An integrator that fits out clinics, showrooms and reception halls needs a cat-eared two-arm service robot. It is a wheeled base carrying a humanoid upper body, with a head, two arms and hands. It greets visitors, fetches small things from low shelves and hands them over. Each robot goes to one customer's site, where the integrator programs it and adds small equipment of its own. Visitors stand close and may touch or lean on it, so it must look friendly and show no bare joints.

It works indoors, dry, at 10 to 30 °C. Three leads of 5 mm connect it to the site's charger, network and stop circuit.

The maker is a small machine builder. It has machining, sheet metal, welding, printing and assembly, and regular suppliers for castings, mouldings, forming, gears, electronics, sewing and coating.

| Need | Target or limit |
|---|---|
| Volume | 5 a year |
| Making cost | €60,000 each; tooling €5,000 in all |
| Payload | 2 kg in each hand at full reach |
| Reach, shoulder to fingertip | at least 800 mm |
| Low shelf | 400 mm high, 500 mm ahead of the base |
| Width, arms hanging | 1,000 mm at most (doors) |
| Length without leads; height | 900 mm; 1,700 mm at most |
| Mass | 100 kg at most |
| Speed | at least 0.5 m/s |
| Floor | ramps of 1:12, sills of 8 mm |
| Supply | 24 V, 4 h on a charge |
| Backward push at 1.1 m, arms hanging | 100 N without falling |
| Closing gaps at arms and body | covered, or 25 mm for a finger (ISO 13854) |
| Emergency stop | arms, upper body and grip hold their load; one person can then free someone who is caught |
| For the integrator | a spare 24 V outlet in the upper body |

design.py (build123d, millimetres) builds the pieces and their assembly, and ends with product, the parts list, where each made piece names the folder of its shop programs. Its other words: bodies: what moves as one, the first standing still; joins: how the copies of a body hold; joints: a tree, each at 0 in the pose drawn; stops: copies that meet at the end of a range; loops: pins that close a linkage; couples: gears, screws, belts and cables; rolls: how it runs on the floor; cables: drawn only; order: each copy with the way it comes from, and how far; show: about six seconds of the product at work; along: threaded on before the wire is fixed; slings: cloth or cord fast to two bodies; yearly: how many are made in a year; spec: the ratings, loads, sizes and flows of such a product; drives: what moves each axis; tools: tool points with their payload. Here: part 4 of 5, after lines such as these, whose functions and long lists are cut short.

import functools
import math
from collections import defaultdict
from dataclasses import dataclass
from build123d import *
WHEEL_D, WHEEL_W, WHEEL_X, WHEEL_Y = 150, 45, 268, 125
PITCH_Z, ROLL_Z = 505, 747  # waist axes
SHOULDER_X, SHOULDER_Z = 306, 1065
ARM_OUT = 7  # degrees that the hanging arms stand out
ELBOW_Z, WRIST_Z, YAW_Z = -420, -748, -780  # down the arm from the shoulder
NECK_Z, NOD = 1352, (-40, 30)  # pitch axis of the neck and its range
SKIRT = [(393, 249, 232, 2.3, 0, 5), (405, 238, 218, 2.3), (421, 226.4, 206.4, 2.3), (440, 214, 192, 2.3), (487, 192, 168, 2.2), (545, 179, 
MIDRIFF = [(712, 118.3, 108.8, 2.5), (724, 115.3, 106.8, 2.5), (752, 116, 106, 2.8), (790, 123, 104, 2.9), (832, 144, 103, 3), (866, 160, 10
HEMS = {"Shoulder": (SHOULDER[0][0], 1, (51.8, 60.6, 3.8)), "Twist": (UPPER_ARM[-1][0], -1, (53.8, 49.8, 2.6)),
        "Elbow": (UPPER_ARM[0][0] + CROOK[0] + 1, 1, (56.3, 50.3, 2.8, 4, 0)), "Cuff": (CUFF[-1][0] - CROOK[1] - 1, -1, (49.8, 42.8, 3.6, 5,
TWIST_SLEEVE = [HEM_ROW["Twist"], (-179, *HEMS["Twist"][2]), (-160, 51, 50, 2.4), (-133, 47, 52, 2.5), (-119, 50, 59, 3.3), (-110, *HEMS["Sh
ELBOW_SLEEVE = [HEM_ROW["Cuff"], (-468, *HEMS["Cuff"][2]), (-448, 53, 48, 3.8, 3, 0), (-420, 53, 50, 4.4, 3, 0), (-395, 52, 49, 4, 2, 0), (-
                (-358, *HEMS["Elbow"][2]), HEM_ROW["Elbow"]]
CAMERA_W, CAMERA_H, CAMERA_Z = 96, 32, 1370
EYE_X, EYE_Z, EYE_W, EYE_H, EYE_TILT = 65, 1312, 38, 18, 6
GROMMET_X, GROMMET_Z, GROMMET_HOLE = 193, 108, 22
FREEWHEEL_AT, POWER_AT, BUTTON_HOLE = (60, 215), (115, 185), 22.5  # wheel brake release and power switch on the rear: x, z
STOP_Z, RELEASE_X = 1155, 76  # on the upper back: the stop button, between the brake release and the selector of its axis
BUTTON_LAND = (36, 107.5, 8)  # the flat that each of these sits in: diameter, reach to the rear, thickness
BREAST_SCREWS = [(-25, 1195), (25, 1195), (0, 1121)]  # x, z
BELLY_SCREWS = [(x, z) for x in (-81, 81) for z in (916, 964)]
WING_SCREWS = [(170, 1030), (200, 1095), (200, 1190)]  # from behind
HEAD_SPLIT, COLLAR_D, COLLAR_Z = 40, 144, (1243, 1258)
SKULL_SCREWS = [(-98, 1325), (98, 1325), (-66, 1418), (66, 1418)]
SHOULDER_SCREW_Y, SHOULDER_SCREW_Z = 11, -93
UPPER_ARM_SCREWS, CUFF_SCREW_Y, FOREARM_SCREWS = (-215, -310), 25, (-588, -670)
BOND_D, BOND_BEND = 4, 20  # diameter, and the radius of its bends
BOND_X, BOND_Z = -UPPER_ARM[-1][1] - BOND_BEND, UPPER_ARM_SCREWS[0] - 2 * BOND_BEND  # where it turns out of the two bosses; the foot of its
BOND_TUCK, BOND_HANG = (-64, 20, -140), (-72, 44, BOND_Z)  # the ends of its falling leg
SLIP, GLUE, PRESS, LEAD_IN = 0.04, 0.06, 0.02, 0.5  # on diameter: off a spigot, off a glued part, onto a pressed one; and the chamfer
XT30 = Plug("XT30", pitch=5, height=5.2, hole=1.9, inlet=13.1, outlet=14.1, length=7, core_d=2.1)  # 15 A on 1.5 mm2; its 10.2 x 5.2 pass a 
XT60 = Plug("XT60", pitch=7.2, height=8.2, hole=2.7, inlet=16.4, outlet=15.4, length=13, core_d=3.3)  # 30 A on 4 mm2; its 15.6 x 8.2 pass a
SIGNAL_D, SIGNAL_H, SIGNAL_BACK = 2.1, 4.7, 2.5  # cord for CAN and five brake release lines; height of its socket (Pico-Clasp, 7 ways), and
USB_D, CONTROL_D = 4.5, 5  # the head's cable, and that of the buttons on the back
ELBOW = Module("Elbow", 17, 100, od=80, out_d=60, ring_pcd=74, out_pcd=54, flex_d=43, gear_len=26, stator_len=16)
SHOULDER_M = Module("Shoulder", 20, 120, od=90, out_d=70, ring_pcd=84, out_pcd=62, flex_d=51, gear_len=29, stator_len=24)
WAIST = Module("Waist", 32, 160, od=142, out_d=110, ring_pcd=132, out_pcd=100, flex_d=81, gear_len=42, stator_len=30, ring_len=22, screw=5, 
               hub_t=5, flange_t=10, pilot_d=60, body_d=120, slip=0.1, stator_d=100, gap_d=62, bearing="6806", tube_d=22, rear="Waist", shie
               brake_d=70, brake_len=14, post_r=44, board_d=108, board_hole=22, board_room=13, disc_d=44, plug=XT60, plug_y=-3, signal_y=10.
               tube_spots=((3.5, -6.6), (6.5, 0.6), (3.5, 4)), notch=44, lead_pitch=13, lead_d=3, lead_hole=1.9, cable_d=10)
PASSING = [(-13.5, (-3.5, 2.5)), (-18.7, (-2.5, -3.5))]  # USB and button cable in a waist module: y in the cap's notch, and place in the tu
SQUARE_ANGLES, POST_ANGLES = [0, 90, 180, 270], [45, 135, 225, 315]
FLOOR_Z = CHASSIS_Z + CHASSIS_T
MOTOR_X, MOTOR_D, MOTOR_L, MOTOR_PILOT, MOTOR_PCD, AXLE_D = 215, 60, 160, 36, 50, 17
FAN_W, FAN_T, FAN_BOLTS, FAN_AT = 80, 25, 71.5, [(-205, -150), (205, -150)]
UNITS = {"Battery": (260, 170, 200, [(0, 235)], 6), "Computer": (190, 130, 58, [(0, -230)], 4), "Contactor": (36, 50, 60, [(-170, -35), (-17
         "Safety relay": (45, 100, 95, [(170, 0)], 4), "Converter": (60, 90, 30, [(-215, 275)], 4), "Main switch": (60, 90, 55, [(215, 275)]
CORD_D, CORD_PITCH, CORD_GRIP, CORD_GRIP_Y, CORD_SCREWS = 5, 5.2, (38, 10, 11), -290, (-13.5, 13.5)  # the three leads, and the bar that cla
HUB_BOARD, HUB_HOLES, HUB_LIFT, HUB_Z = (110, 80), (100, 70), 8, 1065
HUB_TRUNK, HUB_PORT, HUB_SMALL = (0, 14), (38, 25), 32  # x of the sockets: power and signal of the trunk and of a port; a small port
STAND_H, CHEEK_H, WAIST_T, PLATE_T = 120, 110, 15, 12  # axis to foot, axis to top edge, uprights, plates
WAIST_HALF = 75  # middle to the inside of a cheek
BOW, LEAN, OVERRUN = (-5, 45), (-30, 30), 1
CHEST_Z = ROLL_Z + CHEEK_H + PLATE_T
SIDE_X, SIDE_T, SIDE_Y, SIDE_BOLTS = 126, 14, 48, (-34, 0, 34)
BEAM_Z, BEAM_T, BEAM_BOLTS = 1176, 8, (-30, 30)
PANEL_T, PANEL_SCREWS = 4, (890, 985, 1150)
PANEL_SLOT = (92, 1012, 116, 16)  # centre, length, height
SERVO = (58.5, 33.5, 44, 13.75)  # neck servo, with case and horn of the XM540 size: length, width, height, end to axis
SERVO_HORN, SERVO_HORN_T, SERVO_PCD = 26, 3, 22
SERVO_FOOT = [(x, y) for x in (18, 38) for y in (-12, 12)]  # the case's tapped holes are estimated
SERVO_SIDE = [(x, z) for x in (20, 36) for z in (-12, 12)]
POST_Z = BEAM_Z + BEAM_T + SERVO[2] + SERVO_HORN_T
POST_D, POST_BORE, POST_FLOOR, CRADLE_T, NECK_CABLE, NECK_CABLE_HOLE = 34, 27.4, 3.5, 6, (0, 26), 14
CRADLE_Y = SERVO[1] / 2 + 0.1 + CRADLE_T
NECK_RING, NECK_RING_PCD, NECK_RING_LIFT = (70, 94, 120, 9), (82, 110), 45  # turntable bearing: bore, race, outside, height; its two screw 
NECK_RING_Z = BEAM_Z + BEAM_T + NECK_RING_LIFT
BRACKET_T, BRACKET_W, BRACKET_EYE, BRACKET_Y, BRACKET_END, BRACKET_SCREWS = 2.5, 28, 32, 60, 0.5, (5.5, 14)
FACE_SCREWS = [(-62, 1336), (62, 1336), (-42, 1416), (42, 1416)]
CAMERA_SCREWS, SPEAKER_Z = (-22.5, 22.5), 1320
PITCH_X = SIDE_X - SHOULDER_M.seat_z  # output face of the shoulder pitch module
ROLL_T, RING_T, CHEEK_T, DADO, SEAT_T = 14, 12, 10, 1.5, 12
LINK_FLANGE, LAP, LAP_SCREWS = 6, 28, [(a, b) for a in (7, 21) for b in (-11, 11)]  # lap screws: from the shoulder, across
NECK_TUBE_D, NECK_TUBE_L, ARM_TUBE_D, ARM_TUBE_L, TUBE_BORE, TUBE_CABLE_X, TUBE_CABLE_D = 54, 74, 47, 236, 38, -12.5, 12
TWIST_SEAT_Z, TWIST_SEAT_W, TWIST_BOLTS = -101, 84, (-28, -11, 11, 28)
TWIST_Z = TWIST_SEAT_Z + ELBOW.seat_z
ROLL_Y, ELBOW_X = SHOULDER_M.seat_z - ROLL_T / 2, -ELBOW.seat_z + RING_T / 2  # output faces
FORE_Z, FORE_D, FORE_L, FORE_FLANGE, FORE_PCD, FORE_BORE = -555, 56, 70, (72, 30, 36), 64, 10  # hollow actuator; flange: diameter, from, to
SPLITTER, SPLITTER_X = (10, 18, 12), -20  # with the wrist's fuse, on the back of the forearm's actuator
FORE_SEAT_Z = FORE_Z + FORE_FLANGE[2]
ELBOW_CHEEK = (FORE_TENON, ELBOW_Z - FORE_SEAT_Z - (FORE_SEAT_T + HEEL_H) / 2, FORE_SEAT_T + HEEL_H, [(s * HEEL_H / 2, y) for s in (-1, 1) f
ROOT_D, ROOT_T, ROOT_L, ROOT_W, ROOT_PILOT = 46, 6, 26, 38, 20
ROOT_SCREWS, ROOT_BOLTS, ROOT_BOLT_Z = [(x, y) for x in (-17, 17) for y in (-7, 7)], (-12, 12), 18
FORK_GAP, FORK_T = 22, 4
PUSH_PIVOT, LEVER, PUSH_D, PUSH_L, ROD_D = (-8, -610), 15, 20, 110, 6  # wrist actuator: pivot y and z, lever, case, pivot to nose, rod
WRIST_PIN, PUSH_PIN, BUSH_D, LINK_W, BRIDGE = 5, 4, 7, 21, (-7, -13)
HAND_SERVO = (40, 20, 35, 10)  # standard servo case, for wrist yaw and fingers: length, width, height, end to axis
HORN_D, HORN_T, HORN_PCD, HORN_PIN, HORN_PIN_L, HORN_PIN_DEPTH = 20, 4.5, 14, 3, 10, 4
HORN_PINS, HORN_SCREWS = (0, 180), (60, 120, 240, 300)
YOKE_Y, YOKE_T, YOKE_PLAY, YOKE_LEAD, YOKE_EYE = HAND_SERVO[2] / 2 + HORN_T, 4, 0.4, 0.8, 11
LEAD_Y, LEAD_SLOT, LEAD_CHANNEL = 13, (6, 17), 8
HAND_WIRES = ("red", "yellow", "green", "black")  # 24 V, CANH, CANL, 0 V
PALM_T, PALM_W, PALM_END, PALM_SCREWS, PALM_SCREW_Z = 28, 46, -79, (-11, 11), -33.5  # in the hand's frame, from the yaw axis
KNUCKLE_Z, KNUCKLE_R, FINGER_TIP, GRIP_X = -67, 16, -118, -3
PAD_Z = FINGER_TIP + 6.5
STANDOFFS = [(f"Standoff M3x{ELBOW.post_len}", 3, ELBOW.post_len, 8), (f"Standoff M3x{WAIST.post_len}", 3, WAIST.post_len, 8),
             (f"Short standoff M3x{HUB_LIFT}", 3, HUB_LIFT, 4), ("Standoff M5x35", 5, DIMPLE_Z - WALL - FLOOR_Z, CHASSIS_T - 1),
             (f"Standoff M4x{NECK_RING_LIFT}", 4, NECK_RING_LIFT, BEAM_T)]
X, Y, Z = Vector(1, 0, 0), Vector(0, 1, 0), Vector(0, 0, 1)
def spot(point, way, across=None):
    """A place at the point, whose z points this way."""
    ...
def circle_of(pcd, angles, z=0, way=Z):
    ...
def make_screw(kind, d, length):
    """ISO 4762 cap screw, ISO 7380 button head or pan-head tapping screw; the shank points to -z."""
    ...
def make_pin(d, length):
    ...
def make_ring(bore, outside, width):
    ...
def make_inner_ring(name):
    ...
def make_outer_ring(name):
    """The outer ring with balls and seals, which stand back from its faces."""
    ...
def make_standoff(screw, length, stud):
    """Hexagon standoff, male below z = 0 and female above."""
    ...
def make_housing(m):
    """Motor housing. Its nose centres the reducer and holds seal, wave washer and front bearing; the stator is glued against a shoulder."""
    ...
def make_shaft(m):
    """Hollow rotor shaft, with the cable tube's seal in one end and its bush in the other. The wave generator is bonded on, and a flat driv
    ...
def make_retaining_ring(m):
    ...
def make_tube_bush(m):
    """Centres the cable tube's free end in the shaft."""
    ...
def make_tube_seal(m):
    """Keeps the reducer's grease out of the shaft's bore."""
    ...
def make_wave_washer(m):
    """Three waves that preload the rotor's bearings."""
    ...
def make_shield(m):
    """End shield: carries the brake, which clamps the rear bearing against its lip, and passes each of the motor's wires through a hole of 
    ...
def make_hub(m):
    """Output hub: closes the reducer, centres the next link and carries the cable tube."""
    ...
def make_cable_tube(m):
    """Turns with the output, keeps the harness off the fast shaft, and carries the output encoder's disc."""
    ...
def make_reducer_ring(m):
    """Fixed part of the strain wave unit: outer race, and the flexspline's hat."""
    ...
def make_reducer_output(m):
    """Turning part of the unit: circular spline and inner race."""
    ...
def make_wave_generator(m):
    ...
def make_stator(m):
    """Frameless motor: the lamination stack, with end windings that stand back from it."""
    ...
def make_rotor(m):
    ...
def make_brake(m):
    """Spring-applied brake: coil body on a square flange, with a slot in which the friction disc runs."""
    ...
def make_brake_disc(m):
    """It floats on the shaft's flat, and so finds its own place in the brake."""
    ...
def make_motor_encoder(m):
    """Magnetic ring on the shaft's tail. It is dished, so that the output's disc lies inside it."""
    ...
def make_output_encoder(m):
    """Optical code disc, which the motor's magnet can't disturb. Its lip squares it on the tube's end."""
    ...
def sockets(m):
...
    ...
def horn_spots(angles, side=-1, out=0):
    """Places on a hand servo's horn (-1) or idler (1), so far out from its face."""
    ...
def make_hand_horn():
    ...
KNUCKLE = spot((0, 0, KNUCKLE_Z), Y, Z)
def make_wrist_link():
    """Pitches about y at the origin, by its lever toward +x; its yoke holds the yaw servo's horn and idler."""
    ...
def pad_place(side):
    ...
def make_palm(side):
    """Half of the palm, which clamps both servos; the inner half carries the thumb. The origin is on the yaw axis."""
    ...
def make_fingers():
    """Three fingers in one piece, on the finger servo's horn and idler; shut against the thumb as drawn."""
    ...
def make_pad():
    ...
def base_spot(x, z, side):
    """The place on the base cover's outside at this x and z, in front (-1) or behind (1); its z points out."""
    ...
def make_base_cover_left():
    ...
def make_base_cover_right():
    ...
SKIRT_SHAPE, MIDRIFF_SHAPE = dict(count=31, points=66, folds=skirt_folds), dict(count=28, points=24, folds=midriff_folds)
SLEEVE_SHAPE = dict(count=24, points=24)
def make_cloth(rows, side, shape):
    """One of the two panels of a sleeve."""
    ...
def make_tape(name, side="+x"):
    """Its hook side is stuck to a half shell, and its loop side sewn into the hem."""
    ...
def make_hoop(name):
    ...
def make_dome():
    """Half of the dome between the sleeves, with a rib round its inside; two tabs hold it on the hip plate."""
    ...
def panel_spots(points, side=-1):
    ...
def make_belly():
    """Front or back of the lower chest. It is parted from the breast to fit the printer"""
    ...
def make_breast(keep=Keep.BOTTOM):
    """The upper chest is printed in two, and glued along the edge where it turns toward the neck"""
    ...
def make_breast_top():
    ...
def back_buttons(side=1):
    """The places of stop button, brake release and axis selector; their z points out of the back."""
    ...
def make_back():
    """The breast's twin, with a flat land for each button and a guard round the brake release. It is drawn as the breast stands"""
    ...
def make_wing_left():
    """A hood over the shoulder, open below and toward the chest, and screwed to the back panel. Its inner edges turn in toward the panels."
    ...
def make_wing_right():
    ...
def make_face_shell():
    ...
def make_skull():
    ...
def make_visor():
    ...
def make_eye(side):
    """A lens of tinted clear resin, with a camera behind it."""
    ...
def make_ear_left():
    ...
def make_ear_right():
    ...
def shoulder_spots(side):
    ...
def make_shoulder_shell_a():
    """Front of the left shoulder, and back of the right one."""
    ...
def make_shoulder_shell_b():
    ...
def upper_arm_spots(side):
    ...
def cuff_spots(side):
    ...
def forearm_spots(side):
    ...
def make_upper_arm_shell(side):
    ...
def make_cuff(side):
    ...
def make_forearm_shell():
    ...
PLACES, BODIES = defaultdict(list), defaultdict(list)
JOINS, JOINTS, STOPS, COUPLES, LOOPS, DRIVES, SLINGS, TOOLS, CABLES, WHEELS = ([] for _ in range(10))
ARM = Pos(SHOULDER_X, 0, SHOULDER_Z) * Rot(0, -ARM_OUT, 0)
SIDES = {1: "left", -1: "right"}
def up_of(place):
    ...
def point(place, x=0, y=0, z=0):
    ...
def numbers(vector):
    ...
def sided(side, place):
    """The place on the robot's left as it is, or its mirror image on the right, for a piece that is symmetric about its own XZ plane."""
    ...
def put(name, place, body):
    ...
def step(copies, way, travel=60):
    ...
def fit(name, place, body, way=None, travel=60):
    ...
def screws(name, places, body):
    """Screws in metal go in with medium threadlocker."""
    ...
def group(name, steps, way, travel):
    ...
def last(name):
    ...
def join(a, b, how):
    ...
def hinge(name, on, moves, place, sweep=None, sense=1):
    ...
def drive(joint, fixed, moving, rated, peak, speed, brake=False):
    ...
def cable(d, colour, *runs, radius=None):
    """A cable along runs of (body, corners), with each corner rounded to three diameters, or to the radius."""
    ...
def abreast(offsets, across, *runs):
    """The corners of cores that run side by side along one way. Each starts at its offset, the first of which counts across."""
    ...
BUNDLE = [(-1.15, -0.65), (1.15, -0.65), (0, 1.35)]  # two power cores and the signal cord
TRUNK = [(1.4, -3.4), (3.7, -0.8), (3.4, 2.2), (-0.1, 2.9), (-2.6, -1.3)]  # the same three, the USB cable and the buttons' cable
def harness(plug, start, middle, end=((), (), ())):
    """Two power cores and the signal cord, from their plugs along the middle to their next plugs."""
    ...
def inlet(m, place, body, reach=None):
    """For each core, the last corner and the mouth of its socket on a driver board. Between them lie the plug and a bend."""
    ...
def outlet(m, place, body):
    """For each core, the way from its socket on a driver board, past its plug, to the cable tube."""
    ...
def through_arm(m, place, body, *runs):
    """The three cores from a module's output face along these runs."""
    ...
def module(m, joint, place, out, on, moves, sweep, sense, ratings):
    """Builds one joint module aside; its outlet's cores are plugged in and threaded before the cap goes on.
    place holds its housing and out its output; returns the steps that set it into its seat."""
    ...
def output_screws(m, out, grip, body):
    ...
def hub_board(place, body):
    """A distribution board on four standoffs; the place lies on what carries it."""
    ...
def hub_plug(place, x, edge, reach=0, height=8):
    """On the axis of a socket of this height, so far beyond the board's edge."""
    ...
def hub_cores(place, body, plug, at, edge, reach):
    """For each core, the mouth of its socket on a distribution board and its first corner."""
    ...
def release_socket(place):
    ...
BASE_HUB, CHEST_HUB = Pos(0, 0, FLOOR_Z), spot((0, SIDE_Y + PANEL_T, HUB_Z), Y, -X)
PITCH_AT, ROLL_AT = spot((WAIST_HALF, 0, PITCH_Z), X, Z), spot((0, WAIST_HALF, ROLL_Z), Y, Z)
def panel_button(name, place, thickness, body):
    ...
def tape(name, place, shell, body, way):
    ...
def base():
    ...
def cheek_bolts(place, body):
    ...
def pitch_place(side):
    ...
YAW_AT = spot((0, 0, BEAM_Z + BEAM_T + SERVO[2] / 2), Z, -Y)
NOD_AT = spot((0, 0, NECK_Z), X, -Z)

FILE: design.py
def chest():
    frame = [fit("Chest floor", Pos(0, 0, CHEST_Z - PLATE_T), "chest")]
    for side, hand in SIDES.items():
        frame += [fit("Chest side", sided(side, spot((SIDE_X, 0, SHOULDER_Z), X, -Z)), "chest", Z),
                  screws("Screw M6x25", [spot((side * (SIDE_X - SIDE_T / 2), y, CHEST_Z - PLATE_T), -Z) for y in SIDE_BOLTS], "chest"),
                  *module(SHOULDER_M, f"{hand} shoulder pitch", pitch_place(side), pitch_place(side), "chest", f"{hand} shoulder", (-45, 135), -side, (52, 85, 60))]
    beam = [fit("Shoulder beam", Pos(0, 0, BEAM_Z), "chest"), step([put("Neck servo", YAW_AT, "chest"), put("Neck horn", YAW_AT, "neck")], Z),
            screws("Screw M2.5x12", [YAW_AT * spot((x, y, -SERVO[2] / 2 - BEAM_T), -Z) for x, y in SERVO_FOOT], "chest"),
            screws(f"Standoff M4x{NECK_RING_LIFT}", circle_of(NECK_RING_PCD[1], POST_ANGLES, BEAM_Z + BEAM_T), "chest"),
            step([put("Neck bearing outer ring", Pos(0, 0, NECK_RING_Z), "chest"), put("Neck bearing inner ring", Pos(0, 0, NECK_RING_Z), "neck")], Z),
            screws("Button screw M4x16", circle_of(NECK_RING_PCD[1], POST_ANGLES, NECK_RING_Z + NECK_RING[3]), "chest")]
    hinge("neck yaw", "chest", "neck", YAW_AT, (-45, 45))
    drive("neck yaw", "Neck servo", "Neck horn", 3, 3.6, 90)
    frame += [*group("beam", beam, Z, 60), screws("Screw M5x20", [Pos(s * (SIDE_X - SIDE_T / 2), y, BEAM_Z + BEAM_T) for s in SIDES for y in BEAM_BOLTS], "chest")]
    steps = [*group("chest frame", frame, Z, 100), *cheek_bolts(ROLL_AT, "chest")]
    for face in (-1, 1):
        steps += [fit("Chest panel", Pos(0, face * (SIDE_Y + PANEL_T / 2), 0), "chest", face * Y),
                  screws("Button screw M4x10", panel_spots([(s * (SIDE_X - SIDE_T / 2), z) for s in SIDES for z in PANEL_SCREWS], face), "chest")]
    return steps + hub_board(CHEST_HUB, "chest")


def chest_covers():
    steps = []
    for face, turn, name in ((-1, Pos(), "Breast"), (1, Rot(0, 0, 180), "Back")):
        pieces = [fit(name, turn, "chest"), fit("Breast top", turn, "chest")]
        for button, place in zip(("Stop button", "Brake release", "Axis selector"), back_buttons() * (face > 0)):
            pieces += panel_button(button, place, BUTTON_LAND[2], "chest")
        breast = group(f"{name.lower()} cover", pieces, face * Y, 130)
        join("Breast top", name, "glue")
        for cover, points in (([fit("Belly", turn, "chest", face * Y, 130)], BELLY_SCREWS), (breast, BREAST_SCREWS)):
            steps += [*cover, screws("Screw M4x8", [p * Pos(0, 0, 4) for p in panel_spots(points, face)], "chest")]
        cloth = "Midriff front" if face < 0 else "Midriff back"
        steps += [tape("Belly", turn, last("Belly"), "chest", face * Y), fit(cloth, Pos(), "chest", face * Y, 130)]
        JOINS.extend([last(cloth), strip, "sew"] for strip in (last("Belly tape"), "Midriff tape-1", "Midriff tape-2"))
        SLINGS.append([last(cloth), "chest", "hip"])
    join("Midriff front", "Midriff back", "sew")
    for side, hand in SIDES.items():
        steps += [fit(f"Wing {hand}", Pos(), "chest", Z, 300), screws("Screw M4x8", [p * Pos(0, 0, 4) for p in panel_spots([(side * x, z) for x, z in WING_SCREWS], 1)], "chest")]
    return steps


def lap_screws(ring, thickness, tongue, body):
    return screws("Screw M5x16", [ring * spot((tongue - x, y, -6.5), -Z) for x, y in LAP_SCREWS], body)


def fork_fixings(servo, horn, body):
    """The dowels go through the fork into horn and idler, pressed from both sides at once; then the screws."""
    steps = [step([put(f"Dowel {HORN_PIN}x{HORN_PIN_L}", servo * p, body) for p in horn_spots(HORN_PINS, s, -HORN_PIN_DEPTH)], s * up_of(servo), 20) for s in (-1, 1)]
    JOINS.extend([pin, last(horn), "press"] for pins in steps for pin in pins["put"])
    return [*steps, screws("Button screw M2.5x8", [servo * p for p in horn_spots(HORN_SCREWS, -1, YOKE_T)], body)]


def hand_steps(side, hand):
    """The hand, built aside round its two servos."""
    at = lambda place: sided(side, ARM * Pos(0, 0, YAW_Z) * place)
    wrist, palm, fingers, out = f"{hand} wrist", f"{hand} hand", f"{hand} fingers", up_of(at(spot((0, 0, 0), X)))
    yaw, knuckle = at(spot((0, 0, 0), Y, -Z)), at(Pos()) * KNUCKLE
    steps = [fit("Palm inner", at(Pos()), palm), fit("Grip pad", at(pad_place(-1)), palm)]
    join("Grip pad", "Palm inner", "glue")
    steps += [step([put("Wrist servo", yaw, palm), put("Wrist horn", yaw, wrist)], out), step([put("Finger servo", knuckle, palm), put("Finger horn", knuckle, fingers)], out),
              fit("Palm outer", at(Pos()), palm, out), screws("Tapping screw", [at(spot((3, y, PALM_SCREW_Z), X)) for y in PALM_SCREWS], palm)]
    steps += group(f"{hand} fingers", [fit("Fingers", at(Pos()), fingers), fit("Grip pad", at(pad_place(1)), fingers)], out, 40)
    join("Grip pad", "Fingers", "glue")
    steps += fork_fixings(knuckle, "Finger horn", fingers)
    hinge(f"{hand} wrist yaw", wrist, palm, yaw, (-45, 45), side)
    hinge(f"{hand} grip", palm, fingers, knuckle, (0, 90), -1)
    drive(f"{hand} wrist yaw", "Wrist servo", "Wrist horn", 2.5, 7.5, 120, brake=True)
    drive(f"{hand} grip", "Finger servo", "Finger horn", 1.5, 2.5, 57)
    TOOLS.append({"on": last("Palm inner"), "at": numbers(at(Pos(GRIP_X, 0, PAD_Z)).position), "payload_kg": 2})
    for y, colour in zip((-1.8, -0.6, 0.6, 1.8), HAND_WIRES):
        cable(1, colour, (palm, *(at(Pos(0, y, z)).position for z in (HAND_SERVO[3] - HAND_SERVO[0], KNUCKLE_Z + HAND_SERVO[0] - HAND_SERVO[3]))))
    return steps, yaw


def wrist_steps(side, hand):
    """The fork with the wrist's pitch actuator, link and hand, built aside on its root."""
    at = lambda place: sided(side, ARM * place)
    fore, case, push, wrist, out = f"{hand} forearm", f"{hand} wrist actuator", f"{hand} wrist rod", f"{hand} wrist", up_of(at(spot((0, 0, 0), X)))
    across = lambda y, z, length=0: at(spot((-length / 2, y, z), X, Z))
    span, link = FORK_GAP + 2 * FORK_T, at(spot((0, 0, WRIST_Z), Z, -Y))
    thrust = Vector(0, -LEVER - PUSH_PIVOT[0], WRIST_Z - PUSH_PIVOT[1])
    actuator = at(spot((0, *PUSH_PIVOT), thrust, thrust.cross(X)))

    def fork_plate(s):
        return [fit("Fork plate", at(spot((s * (FORK_GAP + FORK_T) / 2, 0, WRIST_Z), Z, -Y)), fore, s * out),
                screws("Button screw M4x12", [at(spot((s * span / 2, y, FORE_Z - ROOT_BOLT_Z), s * X)) for y in ROOT_BOLTS], fore)]

    steps = [fit("Wrist root", at(spot((0, 0, FORE_Z), -Z, X)), fore), output_root_screws(at, fore), *fork_plate(-1),
             fit(f"Dowel {WRIST_PIN}x{span}", across(0, WRIST_Z, span), fore), fit(f"Dowel {PUSH_PIN}x{span}", across(*PUSH_PIVOT, span), fore)]
    linkage = [fit("Wrist link", link, wrist), fit("Wrist bush", across(0, WRIST_Z, 20), wrist),
               step([put("Wrist actuator", actuator, case), put("Wrist rod", actuator, push)], up_of(link)), fit(f"Dowel {PUSH_PIN}x20", across(-LEVER, WRIST_Z, 20), wrist)]
    steps += [*group(f"{hand} linkage", linkage, out, 40), *fork_plate(1)]
    join("Wrist bush", "Wrist link", "press")
    join(f"Dowel {PUSH_PIN}x20", "Wrist link", "press")
    plates = len(PLACES["Fork plate"])
    JOINS.extend([last(f"Dowel {d}x{span}"), f"Fork plate-{k}", "press"] for d in (WRIST_PIN, PUSH_PIN) for k in (plates - 1, plates))
    hinge(f"{hand} wrist pitch", fore, wrist, across(0, WRIST_Z), (-45, 45), -side)
    hinge(case, fore, case, across(*PUSH_PIVOT), (-3, 3), side)
    JOINTS.append({"name": push, "type": "slide", "on": case, "moves": push, "at": numbers(point(actuator, z=PUSH_L)), "axis": numbers(up_of(actuator)), "range": [-12, 12]})
    LOOPS.append({"between": [push, wrist], "at": numbers(across(-LEVER, WRIST_Z).position), "axis": numbers(out)})
    drive(f"{hand} wrist pitch", "Wrist actuator", "Wrist rod", 5, 8, 120, brake=True)
    palm, yaw = hand_steps(side, hand)
    steps += group(f"{hand} hand", palm, -up_of(link), 60)
    return steps + fork_fixings(yaw, "Wrist horn", wrist)


def output_root_screws(at, body):
    return screws("Screw M3x12", [at(spot((x, y, FORE_Z - ROOT_T), -Z)) for x, y in ROOT_SCREWS], body)

def arm(side, hand):
    at, world = (lambda place: sided(side, ARM * place)), functools.partial(sided, side)
    shoulder, upper, link, elbow, fore = (f"{hand} {name}" for name in ("shoulder", "upper arm", "arm link", "elbow", "forearm"))
    out, down = up_of(at(spot((0, 0, 0), X))), -up_of(at(Pos()))
    neck, roll_ring = world(spot((PITCH_X, 0, SHOULDER_Z), X, -Y)), world(spot((SHOULDER_X, -ROLL_T / 2, SHOULDER_Z), -Y, -X))
    roll, roll_out = world(spot((SHOULDER_X, ROLL_Y, SHOULDER_Z), -Y, X)), at(spot((0, ROLL_Y, 0), -Y, -Z))
    twist, arm_tube = at(spot((0, 0, TWIST_Z), -Z, Y)), at(spot((0, 0, TWIST_Z), -Z, X))
    elbow_ring, bend, turn = at(spot((RING_T / 2, 0, ELBOW_Z), X, Z)), at(spot((ELBOW_X, 0, ELBOW_Z), X, -Z)), at(spot((0, 0, FORE_Z), -Z, X))
    frame = ARM if side > 0 else Rot(0, 0, 180) * ARM  # of sleeves and covers: the right arm's are the left one's, turned round

    def cloth_sleeve(name, panels, hoops, other, inward=0):
        """Two panels and two hoops, sewn on the bench and drawn up the arm; a slant from the inside takes a hoop past the elbow's cap."""
        cloths, rings = [put(piece, frame * Rot(0, 0, angle), link) for piece, angle in panels], [put(f"{hem} hoop", frame, body) for hem, body in zip(hoops, (link, other))]
        JOINS.extend([[*cloths, "sew"], *([cloth, ring, "sew"] for cloth in cloths for ring in rings)])
        SLINGS.extend([cloth, link, other] for cloth in cloths)
        sewn = [step(cloths[0], -side * Y), step(cloths[1], side * Y), *(step(ring, -HEMS[hem][1] * down, 20) for hem, ring in zip(hoops, rings))]
        return group(f"{hand} {name} sleeve", sewn, (down - inward * out).normalized(), 320)

    steps = [fit("Shoulder neck", neck, shoulder), output_screws(SHOULDER_M, neck, LINK_FLANGE, shoulder)]
    steps += group(f"{hand} roll unit", [fit("Roll ring", roll_ring, shoulder),
                                         *module(SHOULDER_M, f"{hand} shoulder roll", roll, roll_out, shoulder, upper, (-5 - ARM_OUT, 85 - ARM_OUT), side, (52, 85, 60))], side * X, 80)
    steps.append(lap_screws(roll_ring, ROLL_T, ROLL_TONGUE, shoulder))
    steps += group(f"{hand} twist unit", [
        fit("Twist seat", at(spot((0, 0, TWIST_SEAT_Z), -Z, -Y)), upper), *module(ELBOW, f"{hand} arm twist", twist, twist, upper, link, (-90, 90), side, (24, 45, 90)),
        fit("Roll cheek", roll_out, upper), screws("Screw M5x16", [roll_out * Pos(-TWIST_SEAT_Z - SEAT_T / 2, y, CHEEK_T - 5) for y in TWIST_BOLTS], upper)], -Y, 120)
    steps += [output_screws(SHOULDER_M, roll_out, CHEEK_T - 4, upper), fit("Arm tube", arm_tube, link), output_screws(ELBOW, arm_tube, LINK_FLANGE, link)]
    steps += cloth_sleeve("twist", (("Twist sleeve", 0), ("Twist sleeve", 180)), ("Twist", "Shoulder"), upper)
    steps += group(f"{hand} elbow unit", [fit("Elbow ring", elbow_ring, link), *module(ELBOW, f"{hand} elbow", bend, bend, link, elbow, (0, 95), -side, (24, 45, 90))], -out, 80)
    steps.append(lap_screws(elbow_ring, RING_T, ELBOW_TONGUE, link))
    rear = FORE_Z + FORE_L
    forearm = [fit("Forearm seat", at(spot((0, 0, FORE_SEAT_Z), -Z, X)), elbow), step([put("Forearm actuator", turn, elbow), put("Forearm output", turn, fore)], down),
               screws("Screw M3x12", [turn * p for p in circle_of(FORE_PCD, POST_ANGLES, -FORE_FLANGE[1])], elbow), fit("Wrist fuse", at(Pos(SPLITTER_X, 0, rear)), elbow, travel=20),
               fit("Elbow cheek", bend, elbow), screws("Screw M4x12", [bend * Pos(ELBOW_CHEEK[1] + x, y, CHEEK_T - 5) for x, y in ELBOW_CHEEK[3]], elbow)]
    join("Wrist fuse", "Forearm actuator", "glue")
    hinge(f"{hand} forearm twist", elbow, fore, turn, (-150, 150), side)
    drive(f"{hand} forearm twist", "Forearm actuator", "Forearm output", 6, 11, 120, brake=True)
    steps += [*group(f"{hand} forearm unit", forearm, out, 100), output_screws(ELBOW, bend, CHEEK_T - 4, elbow),
              *cloth_sleeve("elbow", (("Elbow sleeve A", 0), ("Elbow sleeve B", 0)), ("Elbow", "Cuff"), elbow, 0.02), *wrist_steps(side, hand)]

    # The covers close round the hoops of the sleeves.
    for name, s in (("Shoulder shell A", -1), ("Shoulder shell B", 1)):
        steps += [fit(name, frame, upper, s * side * Y, 90), *(screws("Screw M3x12", [frame * p * Pos(0, 0, 4)], upper) for p in shoulder_spots(s))]
    for s, half in ((1, "outer"), (-1, "inner")):
        for name, place, spots, body, screw in ((f"Upper arm shell {half}", frame, upper_arm_spots, link, "Screw M3x8"), (f"Cuff {half}", frame, cuff_spots, elbow, "Screw M3x10"),
                                                ("Forearm shell", frame * Rot(0, 0, 90 - 90 * s), forearm_spots, fore, "Screw M3x8")):
            steps += [fit(name, place, body, s * out, 60), screws(screw, [frame * p * Pos(0, 0, 4) for p in spots(s)], body)]

    # The harness runs from board to board through the hollow shafts.
    p, w, pitch = (lambda *xyz: at(Pos(*xyz)).position), (lambda x, y, z: Vector(side * x, y, z)), pitch_place(side)
    groove, slot, board_y, below_plug = CHEEK_T - 2.5, PANEL_SLOT[1], hub_plug(CHEST_HUB, 0, -1, height=XT30.height).Y, PITCH_X + SHOULDER_M.cable_z
    harness(XT30, hub_cores(CHEST_HUB, "chest", XT30, [-side * x for x in HUB_PORT], -1, HUB_Z - HUB_BOARD[1] / 2 - slot + 1),
            abreast(BUNDLE, Y, ("chest", w(52, board_y + 4, slot - 1), w(below_plug, board_y + 4, slot - 1), w(below_plug, 30, slot - 1))), inlet(SHOULDER_M, pitch, "chest", 26))
    harness(XT30, outlet(SHOULDER_M, pitch, "chest"), through_arm(SHOULDER_M, pitch, shoulder, (
        shoulder, w(PITCH_X + 8, 0, SHOULDER_Z), w(PITCH_X + 32, -TUBE_CABLE_X, SHOULDER_Z), w(SHOULDER_X - 50, -TUBE_CABLE_X, SHOULDER_Z))), inlet(SHOULDER_M, roll, shoulder))
    harness(XT30, outlet(SHOULDER_M, roll, shoulder), through_arm(SHOULDER_M, roll, upper, (upper, p(0, ROLL_Y - groove, 0), p(0, ROLL_Y - groove, -36))),
            inlet(ELBOW, twist, upper, sockets(ELBOW)[0][1] - ROLL_Y + groove))
    # At the elbow its slack hangs out of the sleeve: inward on the left arm, and outward on the right.
    above = [p(-34, -16, -372), p(-72, -20, -374), p(-70, 6, -376)] if side > 0 else []
    below = [p(ELBOW_X + groove, 0, ELBOW_Z), p(ELBOW_X + groove, 0, rear + 14)] if side > 0 else [p(84, 0, ELBOW_Z), p(76, -30, -450), p(44, -60, -462), p(21, -24, rear + 14)]
    harness(XT30, outlet(ELBOW, twist, upper), through_arm(ELBOW, twist, link, (link, p(0, 0, -200), p(TUBE_CABLE_X, 0, -300), p(TUBE_CABLE_X, 0, -356), *above)), inlet(ELBOW, bend, link))
    harness(XT30, outlet(ELBOW, bend, link), through_arm(ELBOW, bend, elbow, (elbow, *below, p(21, 0, rear + 14), p(21, 0, rear))))
    if side > 0:
        cable(BOND_D, "black", (upper, *(p(x, -SHOULDER_SCREW_Y, SHOULDER_SCREW_Z) for x in (-TWIST_SEAT_W / 2 - 7, BOND_X)), p(*BOND_TUCK)),
              (link, p(*BOND_HANG), p(BOND_X, 0, BOND_Z), *(p(x, 0, UPPER_ARM_SCREWS[0]) for x in (BOND_X, -ARM_TUBE_D / 2 - 7))), radius=BOND_BEND)
    fused, level = SPLITTER_X + SPLITTER[0] / 2, rear + SPLITTER[2] - 3
    cable(2.5, "black", (elbow, p(-6, -24, rear), p(-6, -24, level), p(SPLITTER_X, -SPLITTER[1] / 2, level)))
    # The hand's wires are high-flex. They lie in waves between the fork plates, which gives them slack for the wrist's pitch and yaw.
    waves = [p(0, y, z) for y, z in ((1.7, FORE_Z - 32), (6, -598), (30, -626), (6, -660), (23, -690), (10, -720))]
    wires = abreast(corners(1.1), Y, (elbow, p(fused, 1.7, level), p(0, 1.7, level)), (fore, *waves),
                    (f"{hand} wrist", *(p(0, LEAD_Y, WRIST_Z + z) for z in (0, sum(BRIDGE) / 2))), (f"{hand} hand", p(0, LEAD_Y, YAW_Z + HAND_SERVO[3])))
    for colour, wire in zip(HAND_WIRES, wires):
        cable(1, colour, *wire)
    cable(2.5, "black", (elbow, p(fused, -2, level), p(0, -2, level)), (fore, p(0, -2, FORE_Z - 31), p(0, -27, -598), p(0, -27, -624), p(0, -18.7, -624)))
    return steps


def head():
    post = Pos(0, 0, POST_Z)
    steps = [fit("Neck post", post, "neck"), screws("Button screw M4x16", circle_of(NECK_RING_PCD[0], POST_ANGLES, COLLAR_Z[0] + POST_FLOOR), "neck"),
             screws("Screw M2.5x6", [post * p for p in horn_screws(POST_FLOOR, Z)], "neck"),
             step([put("Neck servo", NOD_AT, "neck"), put("Neck horn", NOD_AT, "head")], Z),
             *(screws("Screw M2.5x10", [spot((x, s * CRADLE_Y, NECK_Z - down), s * Y) for down, x in SERVO_SIDE], "neck") for s in (-1, 1))]
    hinge("neck pitch", "neck", "head", NOD_AT, NOD)
    drive("neck pitch", "Neck servo", "Neck horn", 3, 3.6, 90)
    front = lambda x, z: spot((x, -BRACKET_Y - BRACKET_T, z), -Y, X)
    back = lambda x, z: spot((x, -BRACKET_Y, z), Y)
    frame = [fit("Sensor plate", Pos(0, -BRACKET_Y, 0), "head"), step([put("Head bracket", Pos(0, 0, NECK_Z) * Rot(0, turn, 0), "head") for turn in (0, 180)], Y),
             screws("Button screw M2.5x5", [front(s * x, NECK_Z) for s in SIDES for x in BRACKET_SCREWS], "head"),
             fit("Depth camera", front(0, CAMERA_Z), "head"), screws("Screw M3x6", [back(x, CAMERA_Z) for x in CAMERA_SCREWS], "head")]
    for name, x, z in (("Eye camera", -EYE_X, EYE_Z), ("Eye camera", EYE_X, EYE_Z), ("Speaker", 0, SPEAKER_Z)):
        frame.append(fit(name, front(x, z), "head"))
        join(name, "Sensor plate", "glue")
    face = [fit("Face", Pos(), "head"), fit("Visor", Pos(), "head", Y)]
    join("Visor", "Face", "glue")
    for side, hand in SIDES.items():
        face += [fit(f"Eye {hand}", Pos(), "head", Y), fit(f"Ear {hand}", Pos(), "head", side * X)]
        join(f"Eye {hand}", "Face", "glue")
        join(f"Ear {hand}", "Face", "glue")
    steps += group("head frame", frame, -Y, 80)
    steps += [screws("Button screw M2.5x5", [NOD_AT * p for p in horn_screws(s * (SERVO[2] / 2 + SERVO_HORN_T + BRACKET_T), s * Z)], "head") for s in (-1, 1)]
    return [*steps, *group("face", face, -Y, 160), screws("Tapping screw", [back(x, z) for x, z in FACE_SCREWS], "head"),
            fit("Skull", Pos(), "head", Y, 100), screws("Tapping screw", [spot((x, HEAD_SPLIT + 3, z), Y) for x, z in SKULL_SCREWS], "head")]


def body_cables():
    top = {name: FLOOR_Z + unit[2] for name, unit in UNITS.items()}

    def arch(d, colour, start, end, height, *via):
        """Up from one unit's terminal, across, and down to the next."""
        (a, xa, ya), (b, xb, yb) = start, end
        cable(d, colour, ("base", (xa, ya, top[a]), (xa, ya, height), *[(x, y, height) for x, y in via], (xb, yb, height), (xb, yb, top[b])))

    hub = functools.partial(hub_plug, BASE_HUB)
    arch(6, "red", ("Battery", 110, 240), ("Main switch", 215, 262), 346, (165, 240))
    arch(6, "red", ("Main switch", 215, 245), ("Contactor", -170, 50), 250, (190, 50))
    arch(6, "red", ("Contactor", -170, 26), ("Contactor", -170, -26), 215)
    arch(4, "red", ("Main switch", 197, 245), ("Converter", -200, 245), 205, (197, 140), (-200, 140))
    arch(4, "red", ("Converter", -230, 245), ("Computer", -88, -200), 200, (-230, -200))
    arch(3, "yellow", ("Safety relay", 160, 20), ("Contactor", -159, 38), 270)
    arch(3, "yellow", ("Safety relay", 160, -38), ("Contactor", -159, -38), 270)
    arch(4, "red", ("Main switch", 230, 238), ("Safety relay", 186, 30), 232)
    arch(4, "black", ("Battery", -110, 220), ("Converter", -215, 262), 342)
    arch(4, "black", ("Battery", 80, 262), ("Main switch", 195, 272), 338)
    arch(4, "black", ("Battery", 70, 158), ("Safety relay", 152, 42), 340, (152, 158))
    minus, plus = (HUB_TRUNK[0] + s * XT60.pitch / 2 for s in (1, -1))
    cable(6, "red", ("base", (-170, -50, top["Contactor"]), (-170, -50, 230), (plus, -72, 230), hub(plus, -1, 32), hub(plus, -1)))
    cable(6, "black", ("base", (60, 190, top["Battery"]), (60, 190, 350), (60, -72, 350), (minus, -72, 270), hub(minus, -1, 32), hub(minus, -1)))
    bus = hub(HUB_TRUNK[1], -1, -SIGNAL_BACK, SIGNAL_H)
    cable(3, "grey", ("base", (bus.X, -165, bus.Z), bus))
    release, switch = base_spot(*FREEWHEEL_AT, 1), base_spot(*POWER_AT, 1)
    for dx, dy in ((-4, 0), (4, -5)):  # out to the power switch, and back
        cable(2.5, "blue", ("base", point(switch, z=-45) + dx * X, point(switch, z=-60 - dy) + dx * X, (205 + dx, 332 - dy, 200), (205 + dx, 305, 200), (205 + dx, 305, top["Main switch"])))
    socket = release_socket(BASE_HUB)
    for dx, dy, way in ((4, 5, [(222, 337, 235), (222, 308, 235), (222, 308, top["Main switch"])]), (-4, 0, [(165, 332, 235), (165, 60, 240), (socket.X, socket.Y, 240), socket])):
        cable(2.5, "violet", ("base", point(release, z=-45) + dx * X, point(release, z=dy - 59) + dx * X, *way))
    block_r, contacts = 9.5, point(release, z=-35)  # both channels of the stop loop pass the wheel release's break contacts
    cable(4, "yellow", ("base", contacts + block_r * X, (150, contacts.Y, contacts.Z), (150, 300, 262), (172, 42, 262), (172, 42, top["Safety relay"])))
    for side, hand in SIDES.items():
        harness(XT30, hub_cores(BASE_HUB, "base", XT30, [side * x for x in HUB_PORT], -1, 18),
                abreast(BUNDLE, X, ("base", (side * 30, -85, FLOOR_Z + 11), (side * 30, -100, 100), (side * 30, -70, 85), (side * 30, 20, 108)),
                        (f"{hand} swing arm", (side * 20, WHEEL_Y, WHEEL_D / 2), (side * (MOTOR_X - MOTOR_L), WHEEL_Y, WHEEL_D / 2))))
        level = hub(0, 1).Z
        cable(2.5, "black", ("base", hub(side * HUB_SMALL, 1), hub(side * HUB_SMALL, 1, 28), *((side * x, y, level) for x, y in ((80, 68), (80, -76), (205, -76), (205, FAN_AT[0][1] + FAN_W / 2)))))
    # Three leads leave the front: remote stop, charger and network.
    mouth = base_spot(GROMMET_X, GROMMET_Z, -1).position
    floor = FLOOR_Z + CORD_D / 2
    for row, colour, (dx, dz), outside, inside in (
            (-1, "white", (-3, 1.8), [(121, -580, 3), (115, -465, 3), (92, -425, 66), (128, -400, 116)], [(180, -240, 235), (180, -20, 240), (180, -20, top["Safety relay"])]),
            (0, "black", (0, -3.4), [(156, -590, 3), (166, -470, 3), (162, -405, 20), (168, -395, 88)], [(240, -215, 190), (240, 275, 215), (232, 275, top["Main switch"])]),
            (1, "blue", (3, 1.8), [(194, -600, 3), (229, -505, 3), (223, -420, 20), (202, -395, 98)], [(150, -232, 160), (95, -232, 160)])):
        x, z, clamped = mouth.X + dx, mouth.Z + dz, GROMMET_X + row * CORD_PITCH
        cable(CORD_D, colour, ("base", *outside, (x, mouth.Y - 16, z), (x, -344, z), (clamped, -316, floor), (clamped, -232 if row > 0 else -262, floor), *inside))
    # The trunk. The USB cable and the buttons' cable run beside it, and pass both waist boards unbroken.
    groove, above_hip = WAIST_HALF + WAIST_T - 5, PITCH_Z + CHEEK_H + PLATE_T + 26
    passing_z, board = WAIST.top_z - WAIST.board_room + CONTROL_D / 2 + 0.2, WAIST_HALF + WAIST.cable_z
    hip = abreast(TRUNK, Z, ("hip", (WAIST_HALF - 25, 0, PITCH_Z), (groove, 0, PITCH_Z), (groove, 0, above_hip), (40, -36, above_hip)))
    chest = abreast(TRUNK, Z, ("chest", (0, WAIST_HALF - 25, ROLL_Z), (0, groove, ROLL_Z), (0, groove, 895)))
    harness(XT60, hub_cores(BASE_HUB, "base", XT60, HUB_TRUNK, 1, 30), abreast(TRUNK[:3], X, ("base", (0, 70, 200), (0, 70, 280), (board, 0, 340))), inlet(WAIST, PITCH_AT, "base", 90))
    harness(XT60, outlet(WAIST, PITCH_AT, "base"), hip, inlet(WAIST, ROLL_AT, "hip", ROLL_Z - above_hip + sockets(WAIST)[0][1]))
    harness(XT60, outlet(WAIST, ROLL_AT, "hip"), chest, [core[::-1] for core in hub_cores(CHEST_HUB, "chest", XT60, HUB_TRUNK, -1, 60)])

    def past_waist(k, below):
        """The way of one of the two, up from this height in the base to the chest."""
        y, spot_in_tube = PASSING[k]
        through = lambda place, body, reach: (body, *(point(place, *at, passing_z) for at in ((-reach, y), (-30, y), spot_in_tube)))
        return [through(PITCH_AT, "base", PITCH_Z - below), *hip[3 + k], through(ROLL_AT, "hip", ROLL_Z - above_hip), *chest[3 + k]]

    (x, y), plate = NECK_CABLE, -BRACKET_Y - BRACKET_T
    cable(USB_D, "blue", ("base", (WAIST_HALF + passing_z, -165, 162)), *past_waist(0, 162), ("chest", (3, 80, 925), (3, 32, 960), (3, 32, 1195)),
          ("neck", (x + 2.5, y, POST_Z - 2), (x + 2.5, y, 1270), (8, 32, 1385)), ("head", (40, -20, 1385), (40, -42, CAMERA_Z), (40, plate, CAMERA_Z)))
    # The buttons on the back; their blocks are wired from the side.
    block_y, socket = BUTTON_LAND[1] - 22, release_socket(CHEST_HUB)
    cable(CONTROL_D, "yellow", ("base", (172, 0, top["Safety relay"]), (172, 0, 300)), *past_waist(1, 300),
          ("chest", (-25, block_y, 990), (-25, block_y, STOP_Z), (-block_r, block_y, STOP_Z)))
    under = STOP_Z - block_r
    cable(2.5, "violet", ("chest", (-block_r, block_y - 15, STOP_Z), (block_r - RELEASE_X, block_y - 15, STOP_Z)))
    cable(2.5, "violet", ("chest", *((s * RELEASE_X, block_y - 15, z) for s, z in ((-1, under), (-1, under - 12), (1, under - 12), (1, under)))))
    cable(4, "violet", ("chest", (RELEASE_X, block_y + 3, under), (RELEASE_X, block_y + 3, 1115), (socket.X, block_y + 3, socket.Z), socket))
    # Neck and head.
    level, servo = hub_plug(CHEST_HUB, 0, 1).Y, BEAM_Z + BEAM_T + 19
    cable(3, "black", ("chest", hub_plug(CHEST_HUB, HUB_SMALL, 1), (-HUB_SMALL, level, 1128), (-4, 32, 1155), (-4, 32, servo), (-4, SERVO[3], servo)))
    cable(3, "black", ("chest", (-10, SERVO[3], servo + 11), (-10, y, servo + 11)), ("neck", (x - 2.5, y, POST_Z + 2), (x - 2.5, y + 2, NECK_Z - 3), (x - 2.5, SERVO[1] / 2, NECK_Z - 3)))
    for x, z, dx in ((-EYE_X, EYE_Z, -41.5), (EYE_X, EYE_Z, -40), (0, SPEAKER_Z, -38.5)):
        dz = 2 * (x > 0)
        cable(1.5, "black", ("head", (x, plate, z), (x, -50, z), (dx, -50, 1328), (dx, -50, CAMERA_Z + dz), (dx, plate, CAMERA_Z + dz)))


ORDER = [*base(), *chest(), *arm(1, "left"), *arm(-1, "right"), *chest_covers(), *head()]
body_cables()


def placed(name, piece):
    return [place * piece for place in PLACES[name]]


if __name__ == "__main__":
    assembly = Compound(children=[
        *placed("Chassis", make_chassis()),  # Chassis
        *placed("Post", make_post()),  # Post
        *placed("Deck", make_deck()),  # Deck
        *placed("Motor mount", make_motor_mount()),  # Motor mount
        *placed("Swing lug", make_swing_lug()),  # Swing lug
        *placed("Swing bush", make_swing_bush()),  # Swing bush
        *placed("Wheel motor", make_wheel_motor()),  # Wheel motor
        *placed("Wheel axle", make_wheel_axle()),  # Wheel axle
        *placed("Wheel", make_wheel()),  # Wheel
        *placed("Axle washer", make_ring(6.4, 24, 2)),  # Axle washer
        *placed("Front lug", make_front_lug()),  # Front lug
        *placed("Omni sleeve", make_omni_sleeve()),  # Omni sleeve
        *placed("Omni wheel", make_omni_wheel()),  # Omni wheel
        *placed("Distribution board", make_hub_board()),  # Distribution board
        *placed("Waist stand", make_waist_stand()),  # Waist stand
        *placed("Waist housing", make_housing(WAIST)),  # Waist housing
        *placed("Waist stator", make_stator(WAIST)),  # Waist stator
        *placed("Shaft seal 30", make_seal(WAIST)),  # Shaft seal 30
        *placed("Waist shaft", make_shaft(WAIST)),  # Waist shaft
        *placed("Waist rotor", make_rotor(WAIST)),  # Waist rotor
        *placed("Bearing 6806 inner ring", make_inner_ring("6806")),  # Bearing 6806 inner ring
        *placed("Bearing 6806 outer ring", make_outer_ring("6806")),  # Bearing 6806 outer ring
        *placed("Waist end shield", make_shield(WAIST)),  # Waist end shield
        *placed("Waist wave washer", make_wave_washer(WAIST)),  # Waist wave washer
        *placed("Waist retaining ring", make_retaining_ring(WAIST)),  # Waist retaining ring
        *placed("Waist tube seal", make_tube_seal(WAIST)),  # Waist tube seal
        *placed("Waist tube bush", make_tube_bush(WAIST)),  # Waist tube bush
        *placed("Waist reducer ring", make_reducer_ring(WAIST)),  # Waist reducer ring
        *placed("Waist reducer output", make_reducer_output(WAIST)),  # Waist reducer output
        *placed("Waist wave generator", make_wave_generator(WAIST)),  # Waist wave generator
        *placed("Waist brake", make_brake(WAIST)),  # Waist brake
        *placed("Waist brake disc", make_brake_disc(WAIST)),  # Waist brake disc
        *placed("Waist motor encoder", make_motor_encoder(WAIST)),  # Waist motor encoder
        *placed("Waist hub", make_hub(WAIST)),  # Waist hub
        *placed("Waist cable tube", make_cable_tube(WAIST)),  # Waist cable tube
        *placed("Waist output encoder", make_output_encoder(WAIST)),  # Waist output encoder
        *placed("Waist driver board", make_driver_board(WAIST)),  # Waist driver board
        *placed("Waist cap", make_cap(WAIST)),  # Waist cap
        *placed("Waist cheek", make_waist_cheek()),  # Waist cheek
        *placed("Idler stand", make_idler_stand(BOW)),  # Idler stand
        *placed("Roll idler stand", make_idler_stand(LEAN)),  # Roll idler stand
        *placed("Trunnion", make_trunnion()),  # Trunnion
        *placed("Idler cheek", make_idler_cheek()),  # Idler cheek
        *placed("Bearing 6005 inner ring", make_inner_ring("6005")),  # Bearing 6005 inner ring
        *placed("Bearing 6005 outer ring", make_outer_ring("6005")),  # Bearing 6005 outer ring
        *placed("Hip plate", make_hip_plate()),  # Hip plate
        *placed("Battery", make_unit("Battery")),  # Battery
        *placed("Computer", make_unit("Computer")),  # Computer
        *placed("Contactor", make_unit("Contactor")),  # Contactor
        *placed("Safety relay", make_unit("Safety relay")),  # Safety relay
        *placed("Converter", make_unit("Converter")),  # Converter
        *placed("Main switch", make_unit("Main switch")),  # Main switch
        *placed("Fan", make_fan()),  # Fan
        *placed("Cord grip", make_cord_grip()),  # Cord grip
        *placed("Base cover left", make_base_cover_left()),  # Base cover left
        *placed("Grommet", make_grommet()),  # Grommet
        *placed("Stop button", make_stop_button()),  # Stop button
        *placed("Button nut", make_ring(22, 29, 6)),  # Button nut
        *placed("Power switch", make_push_button()),  # Power switch
        *placed("Wheel release", make_push_button()),  # Wheel release
        *placed("Brake release", make_push_button()),  # Brake release
        *placed("Axis selector", make_selector()),  # Axis selector
        *placed("Base cover right", make_base_cover_right()),  # Base cover right
        *placed("Dome", make_dome()),  # Dome
        *placed("Base tape", make_tape("Base")),  # Base tape
        *placed("Skirt tape", make_tape("Skirt")),  # Skirt tape
        *placed("Midriff tape", make_tape("Midriff")),  # Midriff tape
        *placed("Belly tape", make_tape("Belly", "-y")),  # Belly tape
        *placed("Skirt front", make_cloth(SKIRT, "-y", SKIRT_SHAPE)),  # Skirt front
        *placed("Skirt back", make_cloth(SKIRT, "+y", SKIRT_SHAPE)),  # Skirt back
        *placed("Chest floor", make_chest_floor()),  # Chest floor
        *placed("Chest side", make_chest_side()),  # Chest side
        *placed("Shoulder housing", make_housing(SHOULDER_M)),  # Shoulder housing
        *placed("Shoulder stator", make_stator(SHOULDER_M)),  # Shoulder stator
        *placed("Shaft seal 20", make_seal(ELBOW)),  # Shaft seal 20
        *placed("Shoulder shaft", make_shaft(SHOULDER_M)),  # Shoulder shaft
        *placed("Shoulder rotor", make_rotor(SHOULDER_M)),  # Shoulder rotor
        *placed("Bearing 6804 inner ring", make_inner_ring("6804")),  # Bearing 6804 inner ring
        *placed("Bearing 6804 outer ring", make_outer_ring("6804")),  # Bearing 6804 outer ring
        *placed("Arm end shield", make_shield(ELBOW)),  # Arm end shield
        *placed("Arm wave washer", make_wave_washer(ELBOW)),  # Arm wave washer
        *placed("Arm retaining ring", make_retaining_ring(ELBOW)),  # Arm retaining ring
        *placed("Arm tube seal", make_tube_seal(ELBOW)),  # Arm tube seal
        *placed("Arm tube bush", make_tube_bush(ELBOW)),  # Arm tube bush
        *placed("Shoulder reducer ring", make_reducer_ring(SHOULDER_M)),  # Shoulder reducer ring
        *placed("Shoulder reducer output", make_reducer_output(SHOULDER_M)),  # Shoulder reducer output
        *placed("Shoulder wave generator", make_wave_generator(SHOULDER_M)),  # Shoulder wave generator
        *placed("Arm brake", make_brake(ELBOW)),  # Arm brake
        *placed("Arm brake disc", make_brake_disc(ELBOW)),  # Arm brake disc
        *placed("Arm motor encoder", make_motor_encoder(ELBOW)),  # Arm motor encoder
        *placed("Shoulder hub", make_hub(SHOULDER_M)),  # Shoulder hub
        *placed("Shoulder cable tube", make_cable_tube(SHOULDER_M)),  # Shoulder cable tube
        *placed("Arm output encoder", make_output_encoder(ELBOW)),  # Arm output encoder
        *placed("Arm driver board", make_driver_board(ELBOW)),  # Arm driver board
        *placed("Arm cap", make_cap(ELBOW)),  # Arm cap
        *placed("Shoulder beam", make_shoulder_beam()),  # Shoulder beam
        *placed("Neck servo", make_servo(SERVO, SERVO_FOOT, SERVO_SIDE)),  # Neck servo
        *placed("Neck horn", make_neck_horn()),  # Neck horn
        *placed("Neck bearing outer ring", make_neck_ring(outer=True)),  # Neck bearing outer ring
        *placed("Neck bearing inner ring", make_neck_ring(outer=False)),  # Neck bearing inner ring
        *placed("Chest panel", make_chest_panel()),  # Chest panel
        *placed("Shoulder neck", make_shoulder_neck()),  # Shoulder neck
        *placed("Roll ring", make_roll_ring()),  # Roll ring
        *placed("Twist seat", make_twist_seat()),  # Twist seat
        *placed("Elbow housing", make_housing(ELBOW)),  # Elbow housing
        *placed("Elbow stator", make_stator(ELBOW)),  # Elbow stator
        *placed("Elbow shaft", make_shaft(ELBOW)),  # Elbow shaft
        *placed("Elbow rotor", make_rotor(ELBOW)),  # Elbow rotor
        *placed("Elbow reducer ring", make_reducer_ring(ELBOW)),  # Elbow reducer ring
        *placed("Elbow reducer output", make_reducer_output(ELBOW)),  # Elbow reducer output
        *placed("Elbow wave generator", make_wave_generator(ELBOW)),  # Elbow wave generator
        *placed("Elbow hub", make_hub(ELBOW)),  # Elbow hub
        *placed("Elbow cable tube", make_cable_tube(ELBOW)),  # Elbow cable tube
        *placed("Roll cheek", make_roll_cheek()),  # Roll cheek
        *placed("Arm tube", make_arm_tube()),  # Arm tube
        *placed("Elbow ring", make_elbow_ring()),  # Elbow ring
        *placed("Forearm seat", make_forearm_seat()),  # Forearm seat
        *placed("Forearm actuator", make_forearm_actuator()),  # Forearm actuator
        *placed("Forearm output", make_forearm_output()),  # Forearm output
        *placed("Wrist fuse", make_splitter()),  # Wrist fuse
        *placed("Elbow cheek", make_elbow_cheek()),  # Elbow cheek
        *placed("Wrist root", make_wrist_root()),  # Wrist root
        *placed("Fork plate", make_fork_plate()),  # Fork plate
        *placed("Wrist link", make_wrist_link()),  # Wrist link
        *placed("Wrist bush", make_ring(WRIST_PIN + SLIP, BUSH_D + PRESS, 20)),  # Wrist bush
        *placed("Wrist actuator", make_push_case()),  # Wrist actuator
        *placed("Wrist rod", make_push_rod()),  # Wrist rod
        *placed("Palm inner", make_palm(-1)),  # Palm inner
        *placed("Grip pad", make_pad()),  # Grip pad
        *placed("Wrist servo", make_servo(HAND_SERVO)),  # Wrist servo
        *placed("Wrist horn", make_hand_horn()),  # Wrist horn
        *placed("Finger servo", make_servo(HAND_SERVO)),  # Finger servo
        *placed("Finger horn", make_hand_horn()),  # Finger horn

        *placed("Palm outer", make_palm(1)),  # Palm outer
        *placed("Fingers", make_fingers()),  # Fingers
        *placed("Twist sleeve", make_cloth(TWIST_SLEEVE, "-y", SLEEVE_SHAPE)),  # Twist sleeve
        *placed("Upper arm shell outer", make_upper_arm_shell(1)),  # Upper arm shell outer
        *placed("Elbow sleeve A", make_cloth(ELBOW_SLEEVE, "-y", SLEEVE_SHAPE)),  # Elbow sleeve A
        *placed("Elbow sleeve B", make_cloth(ELBOW_SLEEVE, "+y", SLEEVE_SHAPE)),  # Elbow sleeve B
        *placed("Shoulder hoop", make_hoop("Shoulder")),  # Shoulder hoop
        *placed("Twist hoop", make_hoop("Twist")),  # Twist hoop
        *placed("Elbow hoop", make_hoop("Elbow")),  # Elbow hoop
        *placed("Cuff hoop", make_hoop("Cuff")),  # Cuff hoop
        *placed("Shoulder shell A", make_shoulder_shell_a()),  # Shoulder shell A
        *placed("Shoulder shell B", make_shoulder_shell_b()),  # Shoulder shell B
        *placed("Cuff outer", make_cuff(1)),  # Cuff outer
        *placed("Forearm shell", make_forearm_shell()),  # Forearm shell
        *placed("Upper arm shell inner", make_upper_arm_shell(-1)),  # Upper arm shell inner
        *placed("Cuff inner", make_cuff(-1)),  # Cuff inner
        *placed("Breast", make_breast()),  # Breast
        *placed("Back", make_back()),  # Back
        *placed("Breast top", make_breast_top()),  # Breast top
        *placed("Belly", make_belly()),  # Belly
        *placed("Midriff front", make_cloth(MIDRIFF, "-y", MIDRIFF_SHAPE)),  # Midriff front
        *placed("Midriff back", make_cloth(MIDRIFF, "+y", MIDRIFF_SHAPE)),  # Midriff back
        *placed("Wing left", make_wing_left()),  # Wing left
        *placed("Wing right", make_wing_right()),  # Wing right
        *placed("Neck post", make_neck_post()),  # Neck post
        *placed("Sensor plate", make_sensor_plate()),  # Sensor plate
        *placed("Head bracket", make_head_bracket()),  # Head bracket
        *placed("Depth camera", make_depth_camera()),  # Depth camera
        *placed("Eye camera", make_eye_camera()),  # Eye camera
        *placed("Speaker", make_speaker()),  # Speaker
        *placed("Face", make_face_shell()),  # Face
        *placed("Visor", make_visor()),  # Visor
        *placed("Eye left", make_eye(1)),  # Eye left
        *placed("Ear left", make_ear_left()),  # Ear left
        *placed("Eye right", make_eye(-1)),  # Eye right
        *placed("Ear right", make_ear_right()),  # Ear right
        *placed("Skull", make_skull()),  # Skull
        *placed("Screw M5x16", make_screw("ISO4762", 5, 16)),  # Screw M5x16
        *placed("Screw M6x16", make_screw("ISO4762", 6, 16)),  # Screw M6x16
        *placed("Screw M6x10", make_screw("ISO4762", 6, 10)),  # Screw M6x10
        *placed("Short standoff M3x8", make_standoff(*STANDOFFS[2][1:])),  # Short standoff M3x8
        *placed("Screw M3x6", make_screw("ISO4762", 3, 6)),  # Screw M3x6
        *placed("Dowel 6x20", make_pin(6, 20)),  # Dowel 6x20
        *placed("Screw M4x16", make_screw("ISO4762", 4, 16)),  # Screw M4x16
        *placed("Screw M5x30", make_screw("ISO4762", 5, 30)),  # Screw M5x30
        *placed("Standoff M3x18", make_standoff(*STANDOFFS[1][1:])),  # Standoff M3x18
        *placed("Screw M3x10", make_screw("ISO4762", 3, 10)),  # Screw M3x10
        *placed("Screw M5x45", make_screw("ISO4762", 5, 45)),  # Screw M5x45
        *placed("Screw M5x25", make_screw("ISO4762", 5, 25)),  # Screw M5x25
        *placed("Screw M8x25", make_screw("ISO4762", 8, 25)),  # Screw M8x25
        *placed("Screw M8x30", make_screw("ISO4762", 8, 30)),  # Screw M8x30
        *placed("Screw M4x10", make_screw("ISO4762", 4, 10)),  # Screw M4x10
        *placed("Screw M4x30", make_screw("ISO4762", 4, 30)),  # Screw M4x30
        *placed("Standoff M5x35", make_standoff(*STANDOFFS[3][1:])),  # Standoff M5x35
        *placed("Cover screw M5x10", make_screw("ISO7380", 5, 10)),  # Cover screw M5x10
        *placed("Screw M6x25", make_screw("ISO4762", 6, 25)),  # Screw M6x25
        *placed("Screw M3x16", make_screw("ISO4762", 3, 16)),  # Screw M3x16
        *placed("Screw M3x20", make_screw("ISO4762", 3, 20)),  # Screw M3x20
        *placed("Standoff M3x13", make_standoff(*STANDOFFS[0][1:])),  # Standoff M3x13
